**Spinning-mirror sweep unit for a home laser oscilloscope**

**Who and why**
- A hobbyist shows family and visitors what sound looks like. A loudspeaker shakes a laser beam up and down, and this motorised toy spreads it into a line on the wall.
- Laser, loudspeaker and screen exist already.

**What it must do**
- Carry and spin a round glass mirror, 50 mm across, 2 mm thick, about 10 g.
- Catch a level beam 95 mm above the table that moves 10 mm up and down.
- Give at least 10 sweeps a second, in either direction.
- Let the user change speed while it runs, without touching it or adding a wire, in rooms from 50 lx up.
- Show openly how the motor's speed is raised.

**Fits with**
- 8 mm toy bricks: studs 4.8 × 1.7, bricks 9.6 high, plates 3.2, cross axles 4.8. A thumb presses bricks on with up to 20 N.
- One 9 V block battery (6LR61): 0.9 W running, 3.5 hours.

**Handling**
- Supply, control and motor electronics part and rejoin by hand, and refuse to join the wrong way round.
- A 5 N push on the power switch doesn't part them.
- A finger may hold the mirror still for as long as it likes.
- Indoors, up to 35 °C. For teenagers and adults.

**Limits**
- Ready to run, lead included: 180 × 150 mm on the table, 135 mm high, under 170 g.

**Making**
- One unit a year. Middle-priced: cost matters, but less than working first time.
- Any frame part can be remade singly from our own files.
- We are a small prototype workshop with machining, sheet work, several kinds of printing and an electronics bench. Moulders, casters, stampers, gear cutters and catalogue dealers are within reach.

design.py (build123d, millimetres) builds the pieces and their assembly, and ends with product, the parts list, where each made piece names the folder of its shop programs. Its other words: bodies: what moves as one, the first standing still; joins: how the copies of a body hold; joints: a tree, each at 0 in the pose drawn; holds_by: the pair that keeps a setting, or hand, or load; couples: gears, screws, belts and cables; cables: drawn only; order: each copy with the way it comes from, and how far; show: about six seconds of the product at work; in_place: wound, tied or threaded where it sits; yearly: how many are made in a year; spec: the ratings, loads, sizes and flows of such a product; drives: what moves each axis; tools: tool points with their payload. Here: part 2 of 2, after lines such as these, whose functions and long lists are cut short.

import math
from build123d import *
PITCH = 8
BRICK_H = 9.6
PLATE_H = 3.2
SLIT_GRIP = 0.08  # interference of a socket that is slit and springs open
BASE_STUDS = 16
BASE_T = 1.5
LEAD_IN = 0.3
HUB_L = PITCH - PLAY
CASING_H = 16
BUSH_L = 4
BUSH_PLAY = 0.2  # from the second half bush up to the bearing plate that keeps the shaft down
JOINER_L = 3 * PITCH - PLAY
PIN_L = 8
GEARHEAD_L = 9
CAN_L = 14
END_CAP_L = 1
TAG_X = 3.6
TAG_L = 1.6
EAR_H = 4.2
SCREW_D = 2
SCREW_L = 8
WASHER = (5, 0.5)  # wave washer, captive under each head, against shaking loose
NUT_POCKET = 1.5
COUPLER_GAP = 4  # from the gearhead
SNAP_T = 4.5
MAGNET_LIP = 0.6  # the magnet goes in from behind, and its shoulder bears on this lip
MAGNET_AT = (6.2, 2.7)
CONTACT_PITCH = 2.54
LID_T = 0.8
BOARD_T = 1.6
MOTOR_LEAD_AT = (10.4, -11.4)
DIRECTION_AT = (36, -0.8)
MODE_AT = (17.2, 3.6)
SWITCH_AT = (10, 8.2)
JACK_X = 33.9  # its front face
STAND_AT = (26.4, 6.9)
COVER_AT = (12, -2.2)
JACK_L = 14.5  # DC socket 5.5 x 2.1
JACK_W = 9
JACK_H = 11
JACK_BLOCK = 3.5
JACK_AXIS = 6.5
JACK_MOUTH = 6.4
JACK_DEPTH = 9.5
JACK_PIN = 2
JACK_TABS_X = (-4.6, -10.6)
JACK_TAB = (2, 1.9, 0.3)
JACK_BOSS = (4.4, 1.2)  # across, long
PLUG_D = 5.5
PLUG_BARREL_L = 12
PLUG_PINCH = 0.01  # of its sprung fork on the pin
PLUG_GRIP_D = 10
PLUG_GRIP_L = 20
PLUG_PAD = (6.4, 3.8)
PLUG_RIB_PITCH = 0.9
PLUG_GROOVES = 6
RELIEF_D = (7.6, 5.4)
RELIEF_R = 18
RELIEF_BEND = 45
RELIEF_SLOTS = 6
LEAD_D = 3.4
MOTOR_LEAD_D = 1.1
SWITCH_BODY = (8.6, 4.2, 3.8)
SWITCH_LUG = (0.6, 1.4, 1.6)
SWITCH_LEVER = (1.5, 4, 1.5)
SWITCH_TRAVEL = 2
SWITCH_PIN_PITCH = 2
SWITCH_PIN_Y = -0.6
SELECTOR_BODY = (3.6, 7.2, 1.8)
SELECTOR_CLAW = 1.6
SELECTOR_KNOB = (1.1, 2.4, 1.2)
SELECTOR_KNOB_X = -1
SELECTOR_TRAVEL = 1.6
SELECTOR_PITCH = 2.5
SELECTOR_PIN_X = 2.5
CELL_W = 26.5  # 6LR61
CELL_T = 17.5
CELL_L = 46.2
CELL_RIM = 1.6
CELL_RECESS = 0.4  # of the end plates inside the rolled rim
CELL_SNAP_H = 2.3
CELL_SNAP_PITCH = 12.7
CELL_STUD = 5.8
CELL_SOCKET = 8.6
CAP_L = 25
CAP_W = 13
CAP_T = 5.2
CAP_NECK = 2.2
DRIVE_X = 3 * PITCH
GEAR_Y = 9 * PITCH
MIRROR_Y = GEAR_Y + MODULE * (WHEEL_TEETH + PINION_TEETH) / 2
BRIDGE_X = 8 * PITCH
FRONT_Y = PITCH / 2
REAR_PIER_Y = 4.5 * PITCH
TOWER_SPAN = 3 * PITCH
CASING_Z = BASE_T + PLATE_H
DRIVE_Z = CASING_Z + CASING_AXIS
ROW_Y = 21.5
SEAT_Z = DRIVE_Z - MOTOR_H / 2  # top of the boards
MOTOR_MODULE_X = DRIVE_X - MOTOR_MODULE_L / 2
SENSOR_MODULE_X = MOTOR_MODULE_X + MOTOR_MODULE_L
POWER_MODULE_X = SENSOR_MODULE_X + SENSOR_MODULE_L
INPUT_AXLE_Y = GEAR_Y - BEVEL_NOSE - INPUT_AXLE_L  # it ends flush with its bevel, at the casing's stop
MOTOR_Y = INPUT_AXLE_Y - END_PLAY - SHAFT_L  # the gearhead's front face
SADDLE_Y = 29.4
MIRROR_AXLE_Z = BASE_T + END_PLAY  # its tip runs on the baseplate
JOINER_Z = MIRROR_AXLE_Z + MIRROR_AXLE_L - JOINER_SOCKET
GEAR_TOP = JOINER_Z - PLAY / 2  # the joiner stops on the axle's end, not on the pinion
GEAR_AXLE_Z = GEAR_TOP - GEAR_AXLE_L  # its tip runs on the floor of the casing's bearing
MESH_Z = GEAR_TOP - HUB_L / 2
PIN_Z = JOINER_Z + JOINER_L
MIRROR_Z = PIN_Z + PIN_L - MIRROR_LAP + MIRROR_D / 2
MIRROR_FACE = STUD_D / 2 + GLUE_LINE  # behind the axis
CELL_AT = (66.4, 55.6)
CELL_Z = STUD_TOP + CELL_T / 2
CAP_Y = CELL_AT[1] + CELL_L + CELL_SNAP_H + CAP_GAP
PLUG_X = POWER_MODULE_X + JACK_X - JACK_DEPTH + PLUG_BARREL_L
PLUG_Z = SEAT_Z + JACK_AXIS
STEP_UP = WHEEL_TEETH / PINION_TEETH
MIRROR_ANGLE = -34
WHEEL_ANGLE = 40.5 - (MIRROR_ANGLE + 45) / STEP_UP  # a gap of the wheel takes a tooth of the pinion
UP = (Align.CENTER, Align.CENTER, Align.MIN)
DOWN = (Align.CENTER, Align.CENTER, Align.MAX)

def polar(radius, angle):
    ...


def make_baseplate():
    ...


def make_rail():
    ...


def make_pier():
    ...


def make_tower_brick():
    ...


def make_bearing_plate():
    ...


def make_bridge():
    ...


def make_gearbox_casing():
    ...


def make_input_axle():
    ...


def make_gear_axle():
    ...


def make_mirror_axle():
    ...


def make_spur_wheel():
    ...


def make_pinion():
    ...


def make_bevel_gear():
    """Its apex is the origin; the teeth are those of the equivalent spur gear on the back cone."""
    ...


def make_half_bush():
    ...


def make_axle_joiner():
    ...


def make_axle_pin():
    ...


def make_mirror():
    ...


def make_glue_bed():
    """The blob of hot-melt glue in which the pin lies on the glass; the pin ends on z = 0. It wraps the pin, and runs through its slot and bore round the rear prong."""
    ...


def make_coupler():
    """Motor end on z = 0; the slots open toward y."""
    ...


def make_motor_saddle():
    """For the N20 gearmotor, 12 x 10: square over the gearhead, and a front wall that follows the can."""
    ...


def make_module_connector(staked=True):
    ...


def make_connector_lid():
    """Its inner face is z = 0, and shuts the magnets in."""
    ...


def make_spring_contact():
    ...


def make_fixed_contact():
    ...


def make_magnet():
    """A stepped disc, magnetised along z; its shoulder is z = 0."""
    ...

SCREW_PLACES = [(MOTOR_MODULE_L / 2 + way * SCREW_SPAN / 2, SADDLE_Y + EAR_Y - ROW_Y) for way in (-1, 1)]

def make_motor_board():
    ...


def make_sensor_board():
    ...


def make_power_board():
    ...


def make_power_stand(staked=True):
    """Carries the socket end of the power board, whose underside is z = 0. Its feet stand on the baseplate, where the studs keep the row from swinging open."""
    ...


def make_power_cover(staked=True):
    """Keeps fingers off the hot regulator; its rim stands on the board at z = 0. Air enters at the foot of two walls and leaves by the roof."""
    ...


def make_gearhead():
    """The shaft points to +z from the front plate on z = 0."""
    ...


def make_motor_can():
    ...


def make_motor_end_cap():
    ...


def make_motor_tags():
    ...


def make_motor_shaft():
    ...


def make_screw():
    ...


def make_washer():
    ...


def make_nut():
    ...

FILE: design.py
def make_socket_body():
    """Front face on x = 0, on the board at z = 0."""
    with BuildPart() as body:
        with BuildSketch(Plane.YZ):
            with Locations((0, JACK_H / 2)):
                RectangleRounded(JACK_W, JACK_H, 0.6)
        extrude(amount=-JACK_BLOCK)
        with BuildSketch(Plane.YZ):
            Rectangle(JACK_W - 0.2, JACK_AXIS, align=(Align.CENTER, Align.MIN))
            with Locations((0, JACK_AXIS)):
                Circle(JACK_W / 2 - 0.3)
        extrude(amount=JACK_BOSS[1] - JACK_L)
        with BuildSketch(Plane.XY.offset(JACK_AXIS)):  # flat for the placing nozzle
            with Locations((-5.4, 0)):
                SlotOverall(9.6, 5.2)
        extrude(amount=JACK_H - JACK_AXIS - 0.2)
        with BuildSketch(Plane.YZ):
            with Locations((0, JACK_AXIS)):
                Circle(JACK_BOSS[0] / 2)
        extrude(amount=-JACK_L)
        with Locations(Location((0, 0, JACK_AXIS), (0, 90, 0))):
            Hole(JACK_MOUTH / 2, depth=JACK_DEPTH)
    return body.part


def make_socket_metal():
    wide, long, thick = JACK_TAB
    with BuildPart() as metal:
        with Locations(Location((-JACK_DEPTH, 0, JACK_AXIS), (0, 90, 0))):  # centre pin, plus
            Cylinder(JACK_PIN / 2, JACK_DEPTH - 1.5, align=UP)
        fillet(metal.edges().sort_by(Axis.X)[-1], 0.6)
        with Locations((-JACK_DEPTH, 0, JACK_AXIS - PLUG_D / 2)):  # leaf on the sleeve, minus
            Box(5, 1.6, thick, align=(Align.MIN, Align.CENTER, Align.MAX))
        with Locations(*[(x, 0, 0) for x in JACK_TABS_X]), GridLocations(0, JACK_W - 0.2 + long, 1, 2):
            Box(wide, long, thick, align=UP)
        with Locations((JACK_BOSS[1] - JACK_L, -JACK_BOSS[0] / 2 - 0.1, thick)):  # strap down the back, from the centre pin to its tab
            Box(thick, long, JACK_AXIS, align=(Align.MAX, Align.MAX, Align.MIN))
    return metal.part


def make_plug_barrel():
    """DC plug 5.5 x 2.1; the grip begins on x = 0."""
    with BuildPart() as barrel:
        with BuildSketch(Plane.YZ):
            Circle(PLUG_D / 2)
            Circle((JACK_PIN - PLUG_PINCH) / 2, mode=Mode.SUBTRACT)
        extrude(amount=-PLUG_BARREL_L)
        chamfer(barrel.edges().group_by(Axis.X)[0], LEAD_IN)
    return barrel.part


def relief_place(part):
    """A section of the bent sleeve, part of the way along it; z runs along the lead."""
    return Pos(PLUG_GRIP_L, RELIEF_R) * Rot(0, 0, RELIEF_BEND * part) * Pos(0, -RELIEF_R) * Plane.YZ.location


def make_plug_grip():
    wide, slim = RELIEF_D
    with BuildPart() as grip:
        with BuildSketch():
            with BuildLine():
                side = Polyline((PLUG_GRIP_L, wide / 2), (PLUG_GRIP_L, 0), (0, 0), (0, PLUG_GRIP_D / 2), (PLUG_GRIP_L - 6, PLUG_GRIP_D / 2))
                TangentArc(side @ 1, side @ 0, tangent=(1, 0))
            make_face()
        revolve(axis=Axis.X)
        fillet(grip.edges().filter_by(GeomType.CIRCLE).sort_by(Axis.X)[0], 0.8)
        for turn in (0, 90, 180, 270):  # ribbed finger pads
            side = Plane.XY.rotated((turn, 0, 0))
            with BuildSketch(side.offset(PLUG_GRIP_D / 2 - 1)):
                with Locations((PLUG_GRIP_L / 2, 0)):
                    SlotOverall(*PLUG_PAD)
            extrude(amount=1.2)
            with BuildSketch(side.offset(PLUG_GRIP_D / 2 + 0.05)):
                with Locations((PLUG_GRIP_L / 2, 0)), GridLocations(PLUG_RIB_PITCH, 0, PLUG_GROOVES, 1):
                    Rectangle(PLUG_RIB_PITCH / 3, PLUG_GRIP_D)
            extrude(amount=1, mode=Mode.SUBTRACT)
        loft([relief_place(step / 4) * Face(Wire.make_circle((wide + (slim - wide) * step / 4) / 2)) for step in range(5)])
        for slot in range(RELIEF_SLOTS):
            with BuildSketch(Plane(relief_place((slot + 0.3) / (RELIEF_SLOTS + 0.5)))):
                Circle(wide)
                Circle(LEAD_D / 2 + 0.2, mode=Mode.SUBTRACT)
                Rectangle(1.2, 2 * wide, mode=Mode.SUBTRACT)
            extrude(amount=0.45, both=True, mode=Mode.SUBTRACT)
    return grip.part


def make_switch_body():
    long, deep, high = SWITCH_BODY
    with BuildPart() as body:
        Box(long, deep, high, align=UP)
        fillet(body.edges().filter_by(Axis.Y).group_by(Axis.Z)[-1], 0.4)
        with Locations((0, deep / 2, high / 2)):
            Box(SWITCH_LEVER[0] + SWITCH_TRAVEL + 0.1, 2, SWITCH_LEVER[2] + 0.1, mode=Mode.SUBTRACT)
        with Locations((0, -deep / 2, high / 2)):  # the base lies back in the steel frame
            Box(long - 0.8, 0.6, high - 0.8, mode=Mode.SUBTRACT)
        with GridLocations(long + SWITCH_LUG[0], 0, 2, 1):  # lugs of the frame
            Box(*SWITCH_LUG, align=UP)
        with Locations((0, SWITCH_PIN_Y, 0)), GridLocations(SWITCH_PIN_PITCH, 0, 3, 1):
            Box(0.7, 0.4, BOARD_T + 0.9, align=DOWN)
    return body.part


def make_switch_lever():
    wide, long, thick = SWITCH_LEVER
    with BuildPart() as lever:  # at off
        with Locations((SWITCH_TRAVEL / 2, SWITCH_BODY[1] / 2 - 0.95, SWITCH_BODY[2] / 2)):
            Box(wide, long + 0.95, thick, align=(Align.CENTER, Align.MIN, Align.CENTER))
    return lever.part


def make_selector_body():
    wide, long, high = SELECTOR_BODY
    with BuildPart() as body:
        Box(wide, long, high, align=UP)
        with Locations((SELECTOR_KNOB_X, 0, high)):
            Box(SELECTOR_KNOB[0] + 0.1, SELECTOR_KNOB[1] + SELECTOR_TRAVEL + 0.1, 1, align=DOWN, mode=Mode.SUBTRACT)
        with Locations((0.7, 0, high)), GridLocations(0.9, 0, 2, 1):  # slits beside the detent leaf
            Box(0.3, 4.8, 0.3, align=DOWN, mode=Mode.SUBTRACT)
        with GridLocations(wide, long, 2, 2):  # the cover holds the base by a claw at each end
            Box(wide - SELECTOR_CLAW, 0.5, high, align=UP, mode=Mode.SUBTRACT)
        with GridLocations(2 * SELECTOR_PIN_X, SELECTOR_PITCH, 2, 3):
            Box(2 * SELECTOR_PIN_X - wide + 0.2, 0.8, 0.25, align=UP)
    return body.part


def make_selector_knob():
    wide, long, high = SELECTOR_KNOB
    with BuildPart() as knob:
        with Locations((SELECTOR_KNOB_X, SELECTOR_TRAVEL / 2, SELECTOR_BODY[2] - 0.95)):
            Box(wide, long, high + 0.95, align=UP)
    return knob.part


def cell_ends(sunk):
    """Both end plates, 1 thick and sunk into the rim, or with sunk = 0 the room for them."""
    with BuildPart() as ends:
        with BuildSketch(Plane.XY.offset(sunk), Plane.XY.offset(CELL_L - CELL_RECESS - 1)):
            RectangleRounded(CELL_W - 2 * CELL_RIM, CELL_T - 2 * CELL_RIM, 2)
        extrude(amount=CELL_RECESS + 1 - sunk)
    return ends.part


def make_battery_case():
    with BuildPart() as case:
        with BuildSketch():
            RectangleRounded(CELL_W, CELL_T, 3.2)
        extrude(amount=CELL_L)
        fillet(case.edges().group_by(Axis.Z)[0] + case.edges().group_by(Axis.Z)[-1], 0.8)
        add(cell_ends(0), mode=Mode.SUBTRACT)
    return case.part


def make_battery_ends():
    return cell_ends(CELL_RECESS)


def snaps(start, height, stud_x):
    """A round stud and a six-sided socket, 12.7 apart (IEC 6LR61)."""
    with BuildPart() as pair:
        with BuildSketch(Plane.XY.offset(start)):
            with Locations((stud_x, 0)):
                Circle(CELL_STUD / 2)
                Circle(CELL_STUD / 2 - 0.8, mode=Mode.SUBTRACT)
            with Locations((-stud_x, 0)):
                RegularPolygon(CELL_SOCKET / 2, 6)
                Circle((CELL_STUD - SLIT_GRIP) / 2, mode=Mode.SUBTRACT)
        extrude(amount=height)
    return pair.part


def make_battery_terminals():
    return snaps(CELL_L - CELL_RECESS, CELL_RECESS + CELL_SNAP_H, CELL_SNAP_PITCH / 2)


def make_cap_snaps():
    return snaps(-CELL_SNAP_H, CELL_SNAP_H, -CELL_SNAP_PITCH / 2)


def make_snap_cap():
    with BuildPart() as neck:
        with BuildSketch(Plane.YZ):
            RectangleRounded(LEAD_D + 1.2, LEAD_D + 1, 1.4)
        extrude(amount=CAP_NECK + 2)
        fillet(neck.edges().group_by(Axis.X)[-1], 0.4)
    with BuildPart() as cap:
        with BuildSketch():
            SlotOverall(CAP_L, CAP_W)
        extrude(amount=CAP_T)
        fillet(cap.edges().group_by(Axis.Z)[-1], 1.4)
        with Locations((CAP_L / 2 - 2, 0, CAP_T / 2 - 0.3)):  # neck of the lead
            add(neck.part)
    return cap.part


# Module connectors from left to right. Outputs look to the left and carry the fixed contacts and north poles; inputs carry the springs and south poles.
# A module that is turned round offers like poles to its neighbour and is pushed away.
CONNECTORS = [Location((x, ROW_Y, SEAT_Z), (0, 0, turn)) for x, turn in (
    (MOTOR_MODULE_X, 0), (SENSOR_MODULE_X, 180), (SENSOR_MODULE_X, 0), (POWER_MODULE_X, 180), (POWER_MODULE_X, 0))]

if __name__ == "__main__":
    pier, tower_brick, bearing_plate = make_pier(), make_tower_brick(), make_bearing_plate()
    bevel_gear, pinion, half_bush = make_bevel_gear(), make_pinion(), make_half_bush()
    screw, washer, nut = make_screw(), make_washer(), make_nut()
    connector, lid, magnet = make_module_connector(), make_connector_lid(), make_magnet()
    fixed_contact, spring_contact = make_fixed_contact(), make_spring_contact()
    selector_body, selector_knob = make_selector_body(), make_selector_knob()

    middle = BASE_STUDS * PITCH / 2
    storey = BRICK_H + PLATE_H
    lengthwise = Rot(0, 0, 90)
    to_rear = Rot(-90, 0, 0)
    shaft_a = lambda y: Pos(DRIVE_X, y, DRIVE_Z) * to_rear
    shaft_b = lambda z: Location((DRIVE_X, GEAR_Y, z), (0, 0, WHEEL_ANGLE))
    shaft_c = lambda z: Location((DRIVE_X, MIRROR_Y, z), (0, 0, MIRROR_ANGLE))
    tower = lambda side, z: Pos(DRIVE_X + side * TOWER_SPAN / 2, MIRROR_Y, BASE_T + z) * lengthwise
    on_board = lambda x, at=(0, 0), z=0: Pos(x + at[0], ROW_Y + at[1], SEAT_Z + z)
    lid_place = Plane.YZ.offset(SNAP_T - LID_T).location
    magnet_places = [Location((MAGNET_LIP, side * MAGNET_AT[0], MAGNET_AT[1]), (0, 90, 0)) for side in (-1, 1)]
    cell_place = Pos(*CELL_AT, CELL_Z) * to_rear
    cap_place = Pos(CELL_AT[0], CAP_Y, CELL_Z) * to_rear

    assembly = Compound(children=[
        Location((middle, middle, 0)) * make_baseplate(),  # Baseplate-1
        Location((6 * PITCH, FRONT_Y, BASE_T)) * make_rail(),  # Rail-1
        Location((BRIDGE_X, FRONT_Y, BASE_T + BRICK_H)) * pier,  # Pier-1
        Location((BRIDGE_X, REAR_PIER_Y, BASE_T)) * pier,  # Pier-2
        Location((BRIDGE_X, REAR_PIER_Y, BASE_T + BRICK_H)) * pier,  # Pier-3
        Location((BRIDGE_X, 3 * PITCH, BASE_T + 2 * BRICK_H)) * lengthwise * make_bridge(),  # Bridge-1
        Location((DRIVE_X, GEAR_Y, BASE_T)) * lengthwise * bearing_plate,  # Grey plate-1
        Location((DRIVE_X, GEAR_Y, CASING_Z)) * make_gearbox_casing(),  # Gearbox casing-1
        Location((DRIVE_X, GEAR_Y, CASING_Z + CASING_H)) * lengthwise * bearing_plate,  # Grey plate-2
        *[tower(side, PLATE_H) * tower_brick for side in (-1, 1)],  # White brick
        Location((DRIVE_X, MIRROR_Y, BASE_T)) * bearing_plate,  # Black plate-1
        tower(-1, storey) * tower_brick,  # Black brick-1
        tower(1, storey) * tower_brick,  # Grey brick-1
        Location((DRIVE_X, MIRROR_Y, BASE_T + storey + BRICK_H)) * bearing_plate,  # Black plate-2

        shaft_a(MOTOR_Y) * make_motor_shaft(),  # Motor shaft-1
        shaft_a(MOTOR_Y + COUPLER_GAP) * make_coupler(),  # Coupler-1
        shaft_a(INPUT_AXLE_Y) * make_input_axle(),  # Input axle-1
        Location((DRIVE_X, GEAR_Y, DRIVE_Z), (90, 0, 0)) * bevel_gear,  # Bevel gear-1
        shaft_b(DRIVE_Z) * bevel_gear,  # Bevel gear-2
        shaft_b(GEAR_AXLE_Z) * make_gear_axle(),  # Gear axle-1
        shaft_b(MESH_Z - HUB_L) * pinion,  # Pinion-1
        shaft_b(MESH_Z) * make_spur_wheel(),  # Spur wheel-1
        shaft_c(MIRROR_AXLE_Z) * make_mirror_axle(),  # Mirror axle-1
        shaft_c(GEAR_TOP - HUB_L - BUSH_L) * half_bush,  # Half bush-1
        shaft_c(BASE_T + storey + BRICK_H - BUSH_PLAY - BUSH_L) * half_bush,  # Half bush-2
        shaft_c(MESH_Z) * pinion,  # Pinion-2
        shaft_c(JOINER_Z + JOINER_L / 2) * make_axle_joiner(),  # Axle joiner-1
        shaft_c(PIN_Z) * make_axle_pin(),  # Axle pin-1
        shaft_c(PIN_Z + PIN_L) * make_glue_bed(),  # Glue bed-1
        shaft_c(MIRROR_Z) * Location((0, MIRROR_FACE, 0), (90, 0, 0)) * make_mirror(),  # Mirror-1

        on_board(MOTOR_MODULE_X, z=-BOARD_T) * make_motor_board(),  # Motor board-1
        on_board(SENSOR_MODULE_X, z=-BOARD_T) * make_sensor_board(),  # Sensor board-1
        on_board(POWER_MODULE_X, z=-BOARD_T) * make_power_board(),  # Power board-1
        *[place * connector for place in CONNECTORS[:2]],  # Green connector
        *[place * connector for place in CONNECTORS[2:4]],  # Pink connector
        CONNECTORS[4] * connector,  # Blue connector-1
        *[place * lid_place * lid for place in CONNECTORS[:2]],  # Green lid
        *[place * lid_place * lid for place in CONNECTORS[2:4]],  # Pink lid
        CONNECTORS[4] * lid_place * lid,  # Blue lid-1
        *[place * pocket * magnet for place in CONNECTORS[::2] for pocket in magnet_places],  # North magnet
        *[place * pocket * magnet for place in CONNECTORS[1::2] for pocket in magnet_places],  # South magnet
        *[place * Pos(0, step * CONTACT_PITCH) * fixed_contact for place in CONNECTORS[::2] for step in (-1, 0, 1)],  # Fixed contact
        *[place * Pos(0, step * CONTACT_PITCH) * spring_contact for place in CONNECTORS[1::2] for step in (-1, 0, 1)],  # Spring contact
        on_board(POWER_MODULE_X, (STAND_AT[0], 0), -BOARD_T) * make_power_stand(),  # Power stand-1
        on_board(POWER_MODULE_X, COVER_AT) * make_power_cover(),  # Power cover-1

        shaft_a(MOTOR_Y) * make_gearhead(),  # Gearhead-1
        shaft_a(MOTOR_Y) * make_motor_can(),  # Motor can-1
        shaft_a(MOTOR_Y) * make_motor_end_cap(),  # Motor end cap-1
        shaft_a(MOTOR_Y) * make_motor_tags(),  # Motor tags-1
        Location((DRIVE_X, SADDLE_Y, SEAT_Z)) * make_motor_saddle(),  # Motor saddle-1
        *[on_board(MOTOR_MODULE_X, at, -BOARD_T - WASHER[1]) * Rot(180, 0, 0) * screw for at in SCREW_PLACES],  # Screw
        *[on_board(MOTOR_MODULE_X, at, -BOARD_T - WASHER[1]) * washer for at in SCREW_PLACES],  # Wave washer
        *[on_board(MOTOR_MODULE_X, at, EAR_H - NUT_POCKET) * Rot(0, 0, 30) * nut for at in SCREW_PLACES],  # Nut
        on_board(MOTOR_MODULE_X, DIRECTION_AT) * selector_body,  # Selector-1
        on_board(MOTOR_MODULE_X, DIRECTION_AT) * selector_knob,  # Selector knob-1
        on_board(SENSOR_MODULE_X, MODE_AT) * selector_body,  # Selector-2
        on_board(SENSOR_MODULE_X, MODE_AT) * selector_knob,  # Selector knob-2
        on_board(POWER_MODULE_X, SWITCH_AT) * make_switch_body(),  # Power switch-1
        on_board(POWER_MODULE_X, SWITCH_AT) * make_switch_lever(),  # Power switch lever-1
        on_board(POWER_MODULE_X, (JACK_X, 0)) * make_socket_body(),  # Socket-1
        on_board(POWER_MODULE_X, (JACK_X, 0)) * make_socket_metal(),  # Socket contacts-1
        Location((PLUG_X, ROW_Y, PLUG_Z)) * make_plug_barrel(),  # Plug barrel-1
        Location((PLUG_X, ROW_Y, PLUG_Z)) * make_plug_grip(),  # Plug grip-1
        cell_place * make_battery_case(),  # Battery-1
        cell_place * make_battery_ends(),  # Battery ends-1
        cell_place * make_battery_terminals(),  # Battery terminals-1
        cap_place * make_snap_cap(),  # Snap cap-1
        cap_place * make_cap_snaps(),  # Cap snaps-1
    ])


def made(folder, material, finish, **more):
    return {"folder": folder, "material": material, "finish": finish, **more}


def bought(name, material, finish, grams):
    return {"bought": name, "material": material, "finish": finish, "grams": grams}


def put(copies, way, travel):
    return {"put": copies, "from": way, "travel": travel}


YELLOW, DARK_GREY, GREY, BLACK, WHITE = "#f2bd12 plastic", "#55565c plastic", "#a5a5ab plastic", "#161618 plastic", "#f1eeea plastic"
GREEN, PINK, BLUE = "#93c83d plastic", "#ea3f8f plastic", "#25377f plastic"
AXLE = "toy brick cross axle 4.8"
GEARMOTOR = "N20 DC gear motor, 6 V 0.4 A, 200 rpm"
BATTERY = "alkaline 9 V block battery 6LR61, 0.55 Ah"
SOCKET = "DC barrel socket 5.5 x 2.1, surface mount, 24 V 2.5 A"
PLUG = "DC plug 5.5 x 2.1, moulded on the battery lead"
SNAP_CAP = "9 V snap clip, moulded on the battery lead"
SWITCH = "slide switch SPDT, right angle, 30 V 0.5 A"
SELECTOR = "slide switch DPDT, surface mount, 12 V 0.1 A"
MAGNET = "stepped disc magnet 4 x 3 with nose 3 x 0.6, NdFeB N42, nickel-plated"  # a pair pulls with 5 N
SCREW = "cross-recessed pan head screw M2 x 8 with captive wave washer"
ABOVE, BELOW, LEFT, RIGHT, FRONT, REAR = [0, 0, 1], [0, 0, -1], [-1, 0, 0], [1, 0, 0], [0, -1, 0], [0, 1, 0]
BEHIND_MIRROR = [*polar(1, math.radians(MIRROR_ANGLE + 90)), 0]

# Each connector: its body, lid, magnets, contacts, board and the way its open rear looks.
KITS = [(f"{colour} connector-{number}", f"{colour} lid-{number}", [f"{('North', 'South')[index % 2]} magnet-{index // 2 * 2 + n}" for n in (1, 2)],
         [f"{('Fixed', 'Spring')[index % 2]} contact-{index // 2 * 3 + n}" for n in (1, 2, 3)], f"{module} board-1", (RIGHT, LEFT)[index % 2])
        for index, (colour, number, module) in enumerate((("Green", 1, "Motor"), ("Green", 2, "Motor"), ("Pink", 1, "Sensor"), ("Pink", 2, "Sensor"), ("Blue", 1, "Power")))]
RELIEF_END = Pos(PLUG_X, ROW_Y, PLUG_Z) * relief_place(1)
TAG_Y = MOTOR_Y - GEARHEAD_L - CAN_L - END_CAP_L - TAG_L / 2

product = {
    "name": "Spinning-mirror sweep unit",
    "yearly": 1,  # a hobby build, made once by hand
    # No mould or die pays at that number. Bricks and plates are printed to the stud system's sizes in tough coloured resin, which is as smooth as a moulding.
    # Gears, hubs and what sits on the warm boards are printed in nylon and dyed, and the contacts are cut by laser. The cross axles must run true, and are bought.
    "pieces": {
        "Baseplate": made("baseplate", "resin", YELLOW),
        "Rail": made("rail", "resin", DARK_GREY),
        "Pier": made("pier", "resin", DARK_GREY),
        "Bridge": made("bridge", "resin", GREY),
        "Grey plate": made("bearing_plate", "resin", GREY),
        "Black plate": made("bearing_plate", "resin", BLACK),
        "White brick": made("tower_brick", "resin", WHITE),
        "Black brick": made("tower_brick", "resin", BLACK),
        "Grey brick": made("tower_brick", "resin", DARK_GREY),
        "Gearbox casing": made("gearbox_casing", "resin", YELLOW),
        "Coupler": made("coupler", "PA12", WHITE),
        "Input axle": bought(f"{AXLE}, 3 studs long", "acetal (POM)", BLACK, 0.45),
        "Gear axle": bought(f"{AXLE}, 4 studs long", "acetal (POM)", BLACK, 0.6),
        "Mirror axle": bought(f"{AXLE}, 6 studs long", "acetal (POM)", BLACK, 0.9),
        "Bevel gear": made("bevel_gear", "PA12", GREY),
        "Spur wheel": made("spur_wheel", "PA12", GREY),
        "Pinion": made("pinion", "PA12", DARK_GREY),
        "Half bush": made("half_bush", "PA12", GREY),
        "Axle joiner": made("axle_joiner", "PA12", BLACK),
        "Axle pin": made("axle_pin", "PA12", "#1e6fc8 plastic"),
        "Motor saddle": made("motor_saddle", "PA12", BLACK),
        "Motor board": made("motor_board", "FR4", "white plastic"),
        "Sensor board": made("sensor_board", "FR4", "white plastic"),
        "Power board": made("power_board", "FR4", "white plastic"),
        "Green connector": made("module_connector", "PA12", GREEN, set=True),
        "Pink connector": made("module_connector", "PA12", PINK, set=True),
        "Blue connector": made("module_connector", "PA12", BLUE, set=True),
        "Green lid": made("connector_lid", "PA12", GREEN),
        "Pink lid": made("connector_lid", "PA12", PINK),
        "Blue lid": made("connector_lid", "PA12", BLUE),
        "Power stand": made("power_stand", "PA12", BLUE, set=True),
        "Power cover": made("power_cover", "PA12", BLUE, set=True),
        "Fixed contact": made("fixed_contact", "brass C260", "gold"),
        "Spring contact": made("spring_contact", "phosphor bronze", "gold", flexible=True),
        "North magnet": bought(f"{MAGNET}, north pole on the nose", "NdFeB", "nickel", 0.31),
        "South magnet": bought(f"{MAGNET}, south pole on the nose", "NdFeB", "nickel", 0.31),
        "Screw": {**bought(SCREW, "steel", "zinc steel", 0.3), "threads": [{"male": True, "d": SCREW_D, "pitch": 0.4, "from": [0, 0, -WASHER[1]], "to": [0, 0, -SCREW_L]}]},
        "Wave washer": bought(SCREW, "spring steel", "zinc steel", 0.04),
        "Nut": {"bought": "ISO4032 M2"},
        "Mirror": bought("round glass mirror 50 x 2", "glass", "chrome", 9.8),
        "Glue bed": bought("hot-melt glue of EVA resin", "EVA resin", "#c9cbc8 plastic", 0.14),
        "Gearhead": bought(GEARMOTOR, "brass", "brass", 2.8),
        "Motor can": bought(GEARMOTOR, "steel", "zinc steel", 5.8),
        "Motor end cap": bought(GEARMOTOR, "PA6", BLACK, 0.3),
        "Motor tags": bought(GEARMOTOR, "brass", "tin", 0.02),
        "Motor shaft": bought(GEARMOTOR, "steel", "steel", 1),
        "Selector": bought(SELECTOR, "steel", "nickel", 0.15),
        "Selector knob": bought(SELECTOR, "PA6", BLACK, 0.01),
        "Power switch": bought(SWITCH, "steel", "nickel", 0.4),
        "Power switch lever": bought(SWITCH, "pom", BLACK, 0.04),
        "Socket": bought(SOCKET, "pbt", BLACK, 1.2),
        "Socket contacts": bought(SOCKET, "brass, nickel-plated", "nickel", 0.27),
        "Plug barrel": bought(PLUG, "brass, nickel-plated", "nickel", 1.4),
        "Plug grip": bought(PLUG, "PVC", WHITE, 2.4),
        "Snap cap": bought(SNAP_CAP, "PVC", WHITE, 2),
        "Cap snaps": bought(SNAP_CAP, "brass, nickel-plated", "nickel", 0.6),
        "Battery": bought(BATTERY, "steel case with cells", "white paint", 44),
        "Battery ends": bought(BATTERY, "PP", BLACK, 0.6),
        "Battery terminals": bought(BATTERY, "nickel steel", "nickel", 0.8),
    },
    "bodies": {
        "frame": ["Baseplate-1"],
        "input shaft": ["Motor shaft-1", "Coupler-1", "Input axle-1", "Bevel gear-1"],
        "wheel shaft": ["Bevel gear-2", "Gear axle-1", "Pinion-1", "Spur wheel-1"],
        "mirror shaft": ["Mirror axle-1", "Half bush-1", "Half bush-2", "Pinion-2", "Axle joiner-1", "Axle pin-1", "Glue bed-1", "Mirror-1"],
        "power lever": ["Power switch lever-1"],
        "direction knob": ["Selector knob-1"],
        "mode knob": ["Selector knob-2"],
    },
    "joins": [
        *[[upper, lower, "press"] for upper, lower in (
            ("Rail-1", "Baseplate-1"), ("Pier-1", "Rail-1"), ("Pier-2", "Baseplate-1"), ("Pier-3", "Pier-2"), ("Bridge-1", "Pier-1"), ("Bridge-1", "Pier-3"),
            ("Grey plate-1", "Baseplate-1"), ("Gearbox casing-1", "Grey plate-1"), ("Grey plate-2", "Gearbox casing-1"),
            ("Black plate-1", "Baseplate-1"), ("White brick-1", "Black plate-1"), ("White brick-2", "Black plate-1"),
            ("Black brick-1", "White brick-1"), ("Grey brick-1", "White brick-2"), ("Black plate-2", "Black brick-1"), ("Black plate-2", "Grey brick-1"),
            ("Coupler-1", "Motor shaft-1"), ("Coupler-1", "Input axle-1"), ("Bevel gear-1", "Input axle-1"),
            ("Bevel gear-2", "Gear axle-1"), ("Pinion-1", "Gear axle-1"), ("Spur wheel-1", "Gear axle-1"),
            ("Half bush-1", "Mirror axle-1"), ("Half bush-2", "Mirror axle-1"), ("Pinion-2", "Mirror axle-1"), ("Axle joiner-1", "Mirror axle-1"), ("Axle pin-1", "Axle joiner-1"))],
        ["Plug barrel-1", "Socket contacts-1", "press"],  # held by the socket's sprung contacts
        ["Cap snaps-1", "Battery terminals-1", "press"],  # press studs with sprung sockets
        ["Glue bed-1", "Axle pin-1", "glue"],  # hot melt; the mirror's weight and unbalance put under 0.1 MPa on it
        ["Glue bed-1", "Mirror-1", "glue"],
        *[[nut, "Motor saddle-1", "press"] for nut in ("Nut-1", "Nut-2")],
        *[[lid, body, "glue"] for body, lid, *_ in KITS],  # two-part epoxy; the lid shuts the magnets in and clamps the contacts
        *[[body, plate, "stake"] for body, *_, plate, _ in KITS],
        ["Power stand-1", "Power board-1", "stake"],
        ["Power cover-1", "Power board-1", "stake"],
        *[[strip, plate, "solder"] for _, _, _, strips, plate, _ in KITS for strip in strips],
        *[[f"South magnet-{a}", f"North magnet-{b}", "magnet"] for a, b in ((1, 4), (2, 3), (3, 6), (4, 5))],
        ["Selector-1", "Motor board-1", "solder"],
        ["Selector-2", "Sensor board-1", "solder"],
        ["Power switch-1", "Power board-1", "solder"],
        ["Socket contacts-1", "Power board-1", "solder"],
        *[[foot, "Baseplate-1", "rests"] for foot in ("Green connector-1", "Green connector-2", "Blue connector-1", "Power stand-1", "Battery-1")],  # modules and battery lie loose
    ],
    "joints": [
        {"name": "motor", "type": "hinge", "on": "frame", "moves": "input shaft", "at": [DRIVE_X, GEAR_Y - 1.5 * PITCH, DRIVE_Z], "axis": [0, 1, 0]},
        {"name": "wheel", "type": "hinge", "on": "frame", "moves": "wheel shaft", "at": [DRIVE_X, GEAR_Y, CASING_Z + CASING_H], "axis": [0, 0, 1]},
        {"name": "mirror", "type": "hinge", "on": "frame", "moves": "mirror shaft", "at": [DRIVE_X, MIRROR_Y, BASE_T + 2 * BRICK_H], "axis": [0, 0, 1]},  # its tip stands on the baseplate, and its second half bush stays under the upper plate
        {"name": "power", "type": "slide", "on": "frame", "moves": "power lever", "at": [POWER_MODULE_X + SWITCH_AT[0], ROW_Y + SWITCH_AT[1], SEAT_Z + SWITCH_BODY[2] / 2],
         "axis": [-1, 0, 0], "range": [0, SWITCH_TRAVEL], "holds_by": ["Power switch lever-1", "Power switch-1"]},
        {"name": "direction", "type": "slide", "on": "frame", "moves": "direction knob", "at": [MOTOR_MODULE_X + DIRECTION_AT[0], ROW_Y + DIRECTION_AT[1], SEAT_Z + SELECTOR_BODY[2]],
         "axis": [0, -1, 0], "range": [0, SELECTOR_TRAVEL], "holds_by": ["Selector knob-1", "Selector-1"]},
        {"name": "mode", "type": "slide", "on": "frame", "moves": "mode knob", "at": [SENSOR_MODULE_X + MODE_AT[0], ROW_Y + MODE_AT[1], SEAT_Z + SELECTOR_BODY[2]],
         "axis": [0, -1, 0], "range": [0, SELECTOR_TRAVEL], "holds_by": ["Selector knob-2", "Selector-2"]},
    ],
    "couples": [  # the nylon teeth take a smear of silicone grease
        {"follows": "wheel", "drive": "motor", "ratio": 1, "between": ["Bevel gear-2", "Bevel gear-1"]},
        {"follows": "mirror", "drive": "wheel", "ratio": -STEP_UP, "between": ["Pinion-2", "Spur wheel-1"]},
    ],
    # At 5 V the free gearmotor gives 167 rpm. The mirror's unbalance and the dry bearings are allowed 0.009 N m, which leaves the mirror about 660 rpm.
    # The motor alone would stall at 0.33 A and 0.048 N m; its driver holds it to 0.12 A within 10 %, so a held mirror asks no more than the rated torque.
    # The row's weight bears 0.015 N m of reaction, as much as the peak.
    "drives": [{"joint": "motor", "by": ["Gearhead-1", "Motor shaft-1"], "rated": 0.015, "peak": 0.015, "speed": 1000, "brake": False}],
    "tools": [{"on": "Axle pin-1", "at": [DRIVE_X, MIRROR_Y, MIRROR_Z], "payload_kg": 0.01}],
    # 9 V rail: battery, 0.1 A running and 0.13 A at most, by the white two-core lead to the socket, then 0.5 A fuse against shorts, diode and power switch, which is the only stop.
    # 5 V rail: linear regulator on the power board's copper, under a vented cover, 0.13 A at most, by the outer contacts of the connectors to the sensor and motor boards. It loses 0.4 W running and up to 0.5 W in a stall.
    # Signal, 0 to 5 V, on the middle contacts, trimmer and light/dark switch on the sensor board, to the modulator; the motor starts at 1.2 V and has full drive from 3.8 V.
    # The trimmer sets the light that gives 3.8 V, from a room of 50 lx up to a lamp in the bridge.
    # Motor: pulse-width modulator, direction switch and 1 A bridge driver with a 0.12 A current limit on the motor board, by the two short leads. No brake, encoder or fan.
    "cables": [
        {"d": LEAD_D, "finish": "white plastic", "through": [
            ["frame", [CELL_AT[0] + CAP_L / 2 + CAP_NECK, CAP_Y + CAP_T / 2 - 0.3, CELL_Z], [1, 0, 0]],
            ["frame", [120.5, 94, 13], [1, -0.55, 0]],
            ["frame", [148, 76, 14], [1, -1, 0]],
            ["frame", [157.5, 52, 14.5], [-0.1, -1, 0]],
            ["frame", list(RELIEF_END.position), [-math.cos(math.radians(RELIEF_BEND)), -math.sin(math.radians(RELIEF_BEND)), 0]]]},
        *[{"d": MOTOR_LEAD_D, "finish": "white plastic", "through": [
            ["frame", [DRIVE_X + way * (TAG_X + 0.2), TAG_Y, DRIVE_Z], [way, 0, -0.55]],
            ["frame", [DRIVE_X + way * MOTOR_LEAD_AT[0], ROW_Y + MOTOR_LEAD_AT[1], SEAT_Z], [way, 0.1, -1]]]} for way in (-1, 1)],
    ],
    "order": [
        *[{"group": body, "steps": [{"put": [body]}, put(magnets, rear, 8), put(strips, rear, 8), put([lid], rear, 5)]}
          for body, lid, magnets, strips, _, rear in KITS],
        {"group": "fitted motor board", "steps": [
            {"put": ["Motor board-1"]},
            put(["Selector-1", "Selector knob-1"], ABOVE, 10),
            put(["@Green connector-1"], ABOVE, 15),
            put(["@Green connector-2"], ABOVE, 15)]},
        {"group": "motor module", "steps": [  # once its nuts are in, the saddle lies on its roof and takes all else from the open side
            {"put": ["Motor saddle-1"]},
            put(["Nut-1", "Nut-2"], ABOVE, 15),
            put(["Gearhead-1", "Motor can-1", "Motor end cap-1", "Motor tags-1", "Motor shaft-1"], BELOW, 15),
            put(["@fitted motor board"], BELOW, 15),
            put(["Screw-1", "Wave washer-1"], BELOW, 15),
            put(["Screw-2", "Wave washer-2"], BELOW, 15)]},  # then the motor's two leads are soldered
        {"group": "sensor module", "steps": [
            {"put": ["Sensor board-1"]},
            put(["Selector-2", "Selector knob-2"], ABOVE, 10),
            put(["@Pink connector-1"], ABOVE, 15),
            put(["@Pink connector-2"], ABOVE, 15)]},

        {"group": "power module", "steps": [
            {"put": ["Power board-1"]},
            put(["Socket-1", "Socket contacts-1"], ABOVE, 15),
            put(["Power switch-1", "Power switch lever-1"], ABOVE, 15),
            put(["@Blue connector-1"], ABOVE, 15),
            put(["Power cover-1"], ABOVE, 15),
            put(["Power stand-1"], BELOW, 10)]},
        {"group": "tower", "steps": [
            {"put": ["Black plate-1"]},
            put(["White brick-1", "White brick-2"], ABOVE, 10),
            put(["Black brick-1", "Grey brick-1"], ABOVE, 10),
            put(["Black plate-2"], ABOVE, 10)]},
        {"group": "wheel shaft", "steps": [
            {"put": ["Gear axle-1"]},
            put(["Pinion-1"], ABOVE, 20),
            put(["Spur wheel-1"], ABOVE, 15)]},
        {"group": "mirror head", "steps": [
            {"put": ["Axle joiner-1"]},
            put(["Axle pin-1"], ABOVE, 15),
            put(["Mirror-1"], BEHIND_MIRROR, 10),
            {"put": ["Glue bed-1"], "in_place": "poured"}]},
        {"group": "mirror shaft", "steps": [
            {"put": ["Mirror axle-1"]},
            put(["Half bush-1"], ABOVE, 25),
            put(["Pinion-2"], ABOVE, 20)]},
        {"put": ["Baseplate-1"]},
        put(["Grey plate-1"], ABOVE, 10),
        put(["Gearbox casing-1"], ABOVE, 10),
        put(["Bevel gear-1"], ABOVE, 20),
        put(["Input axle-1"], FRONT, 20),
        put(["Coupler-1"], FRONT, 15),
        put(["@motor module"], FRONT, 40),
        put(["@sensor module"], RIGHT, 85),
        put(["@power module"], RIGHT, 60),
        put(["Rail-1", "Pier-2"], ABOVE, 25),
        put(["Pier-1", "Pier-3"], ABOVE, 15),
        put(["Bevel gear-2"], ABOVE, 15),
        put(["Grey plate-2"], ABOVE, 10),
        put(["@tower"], ABOVE, 30),
        put(["Half bush-2"], REAR, 15),  # held between the plates while the mirror shaft is pushed through
        put(["@mirror shaft"], ABOVE, 30),
        put(["@wheel shaft"], ABOVE, 25),
        put(["@mirror head"], ABOVE, 15),
        put(["Bridge-1"], ABOVE, 10),
        put(["Battery-1", "Battery ends-1", "Battery terminals-1"], ABOVE, 25),
        put(["Snap cap-1", "Cap snaps-1"], REAR, 30),
        put(["Plug barrel-1", "Plug grip-1"], RIGHT, 35),
    ],
    "show": [
        {"move": {"power": SWITCH_TRAVEL}, "seconds": 0.5},
        {"light": True, "seconds": 0.2},
        {"move": {"motor": 360}, "seconds": 3, "steady": True},
        {"move": {"direction": SELECTOR_TRAVEL}, "seconds": 0.4},
        {"move": {"motor": 144}, "seconds": 1.8, "steady": True},
        {"move": {"power": 0}, "seconds": 0.4},
    ],
    "spec": {"grams": 158, "volts": 9, "watts": 0.9, "run_hours": 3.5},
}
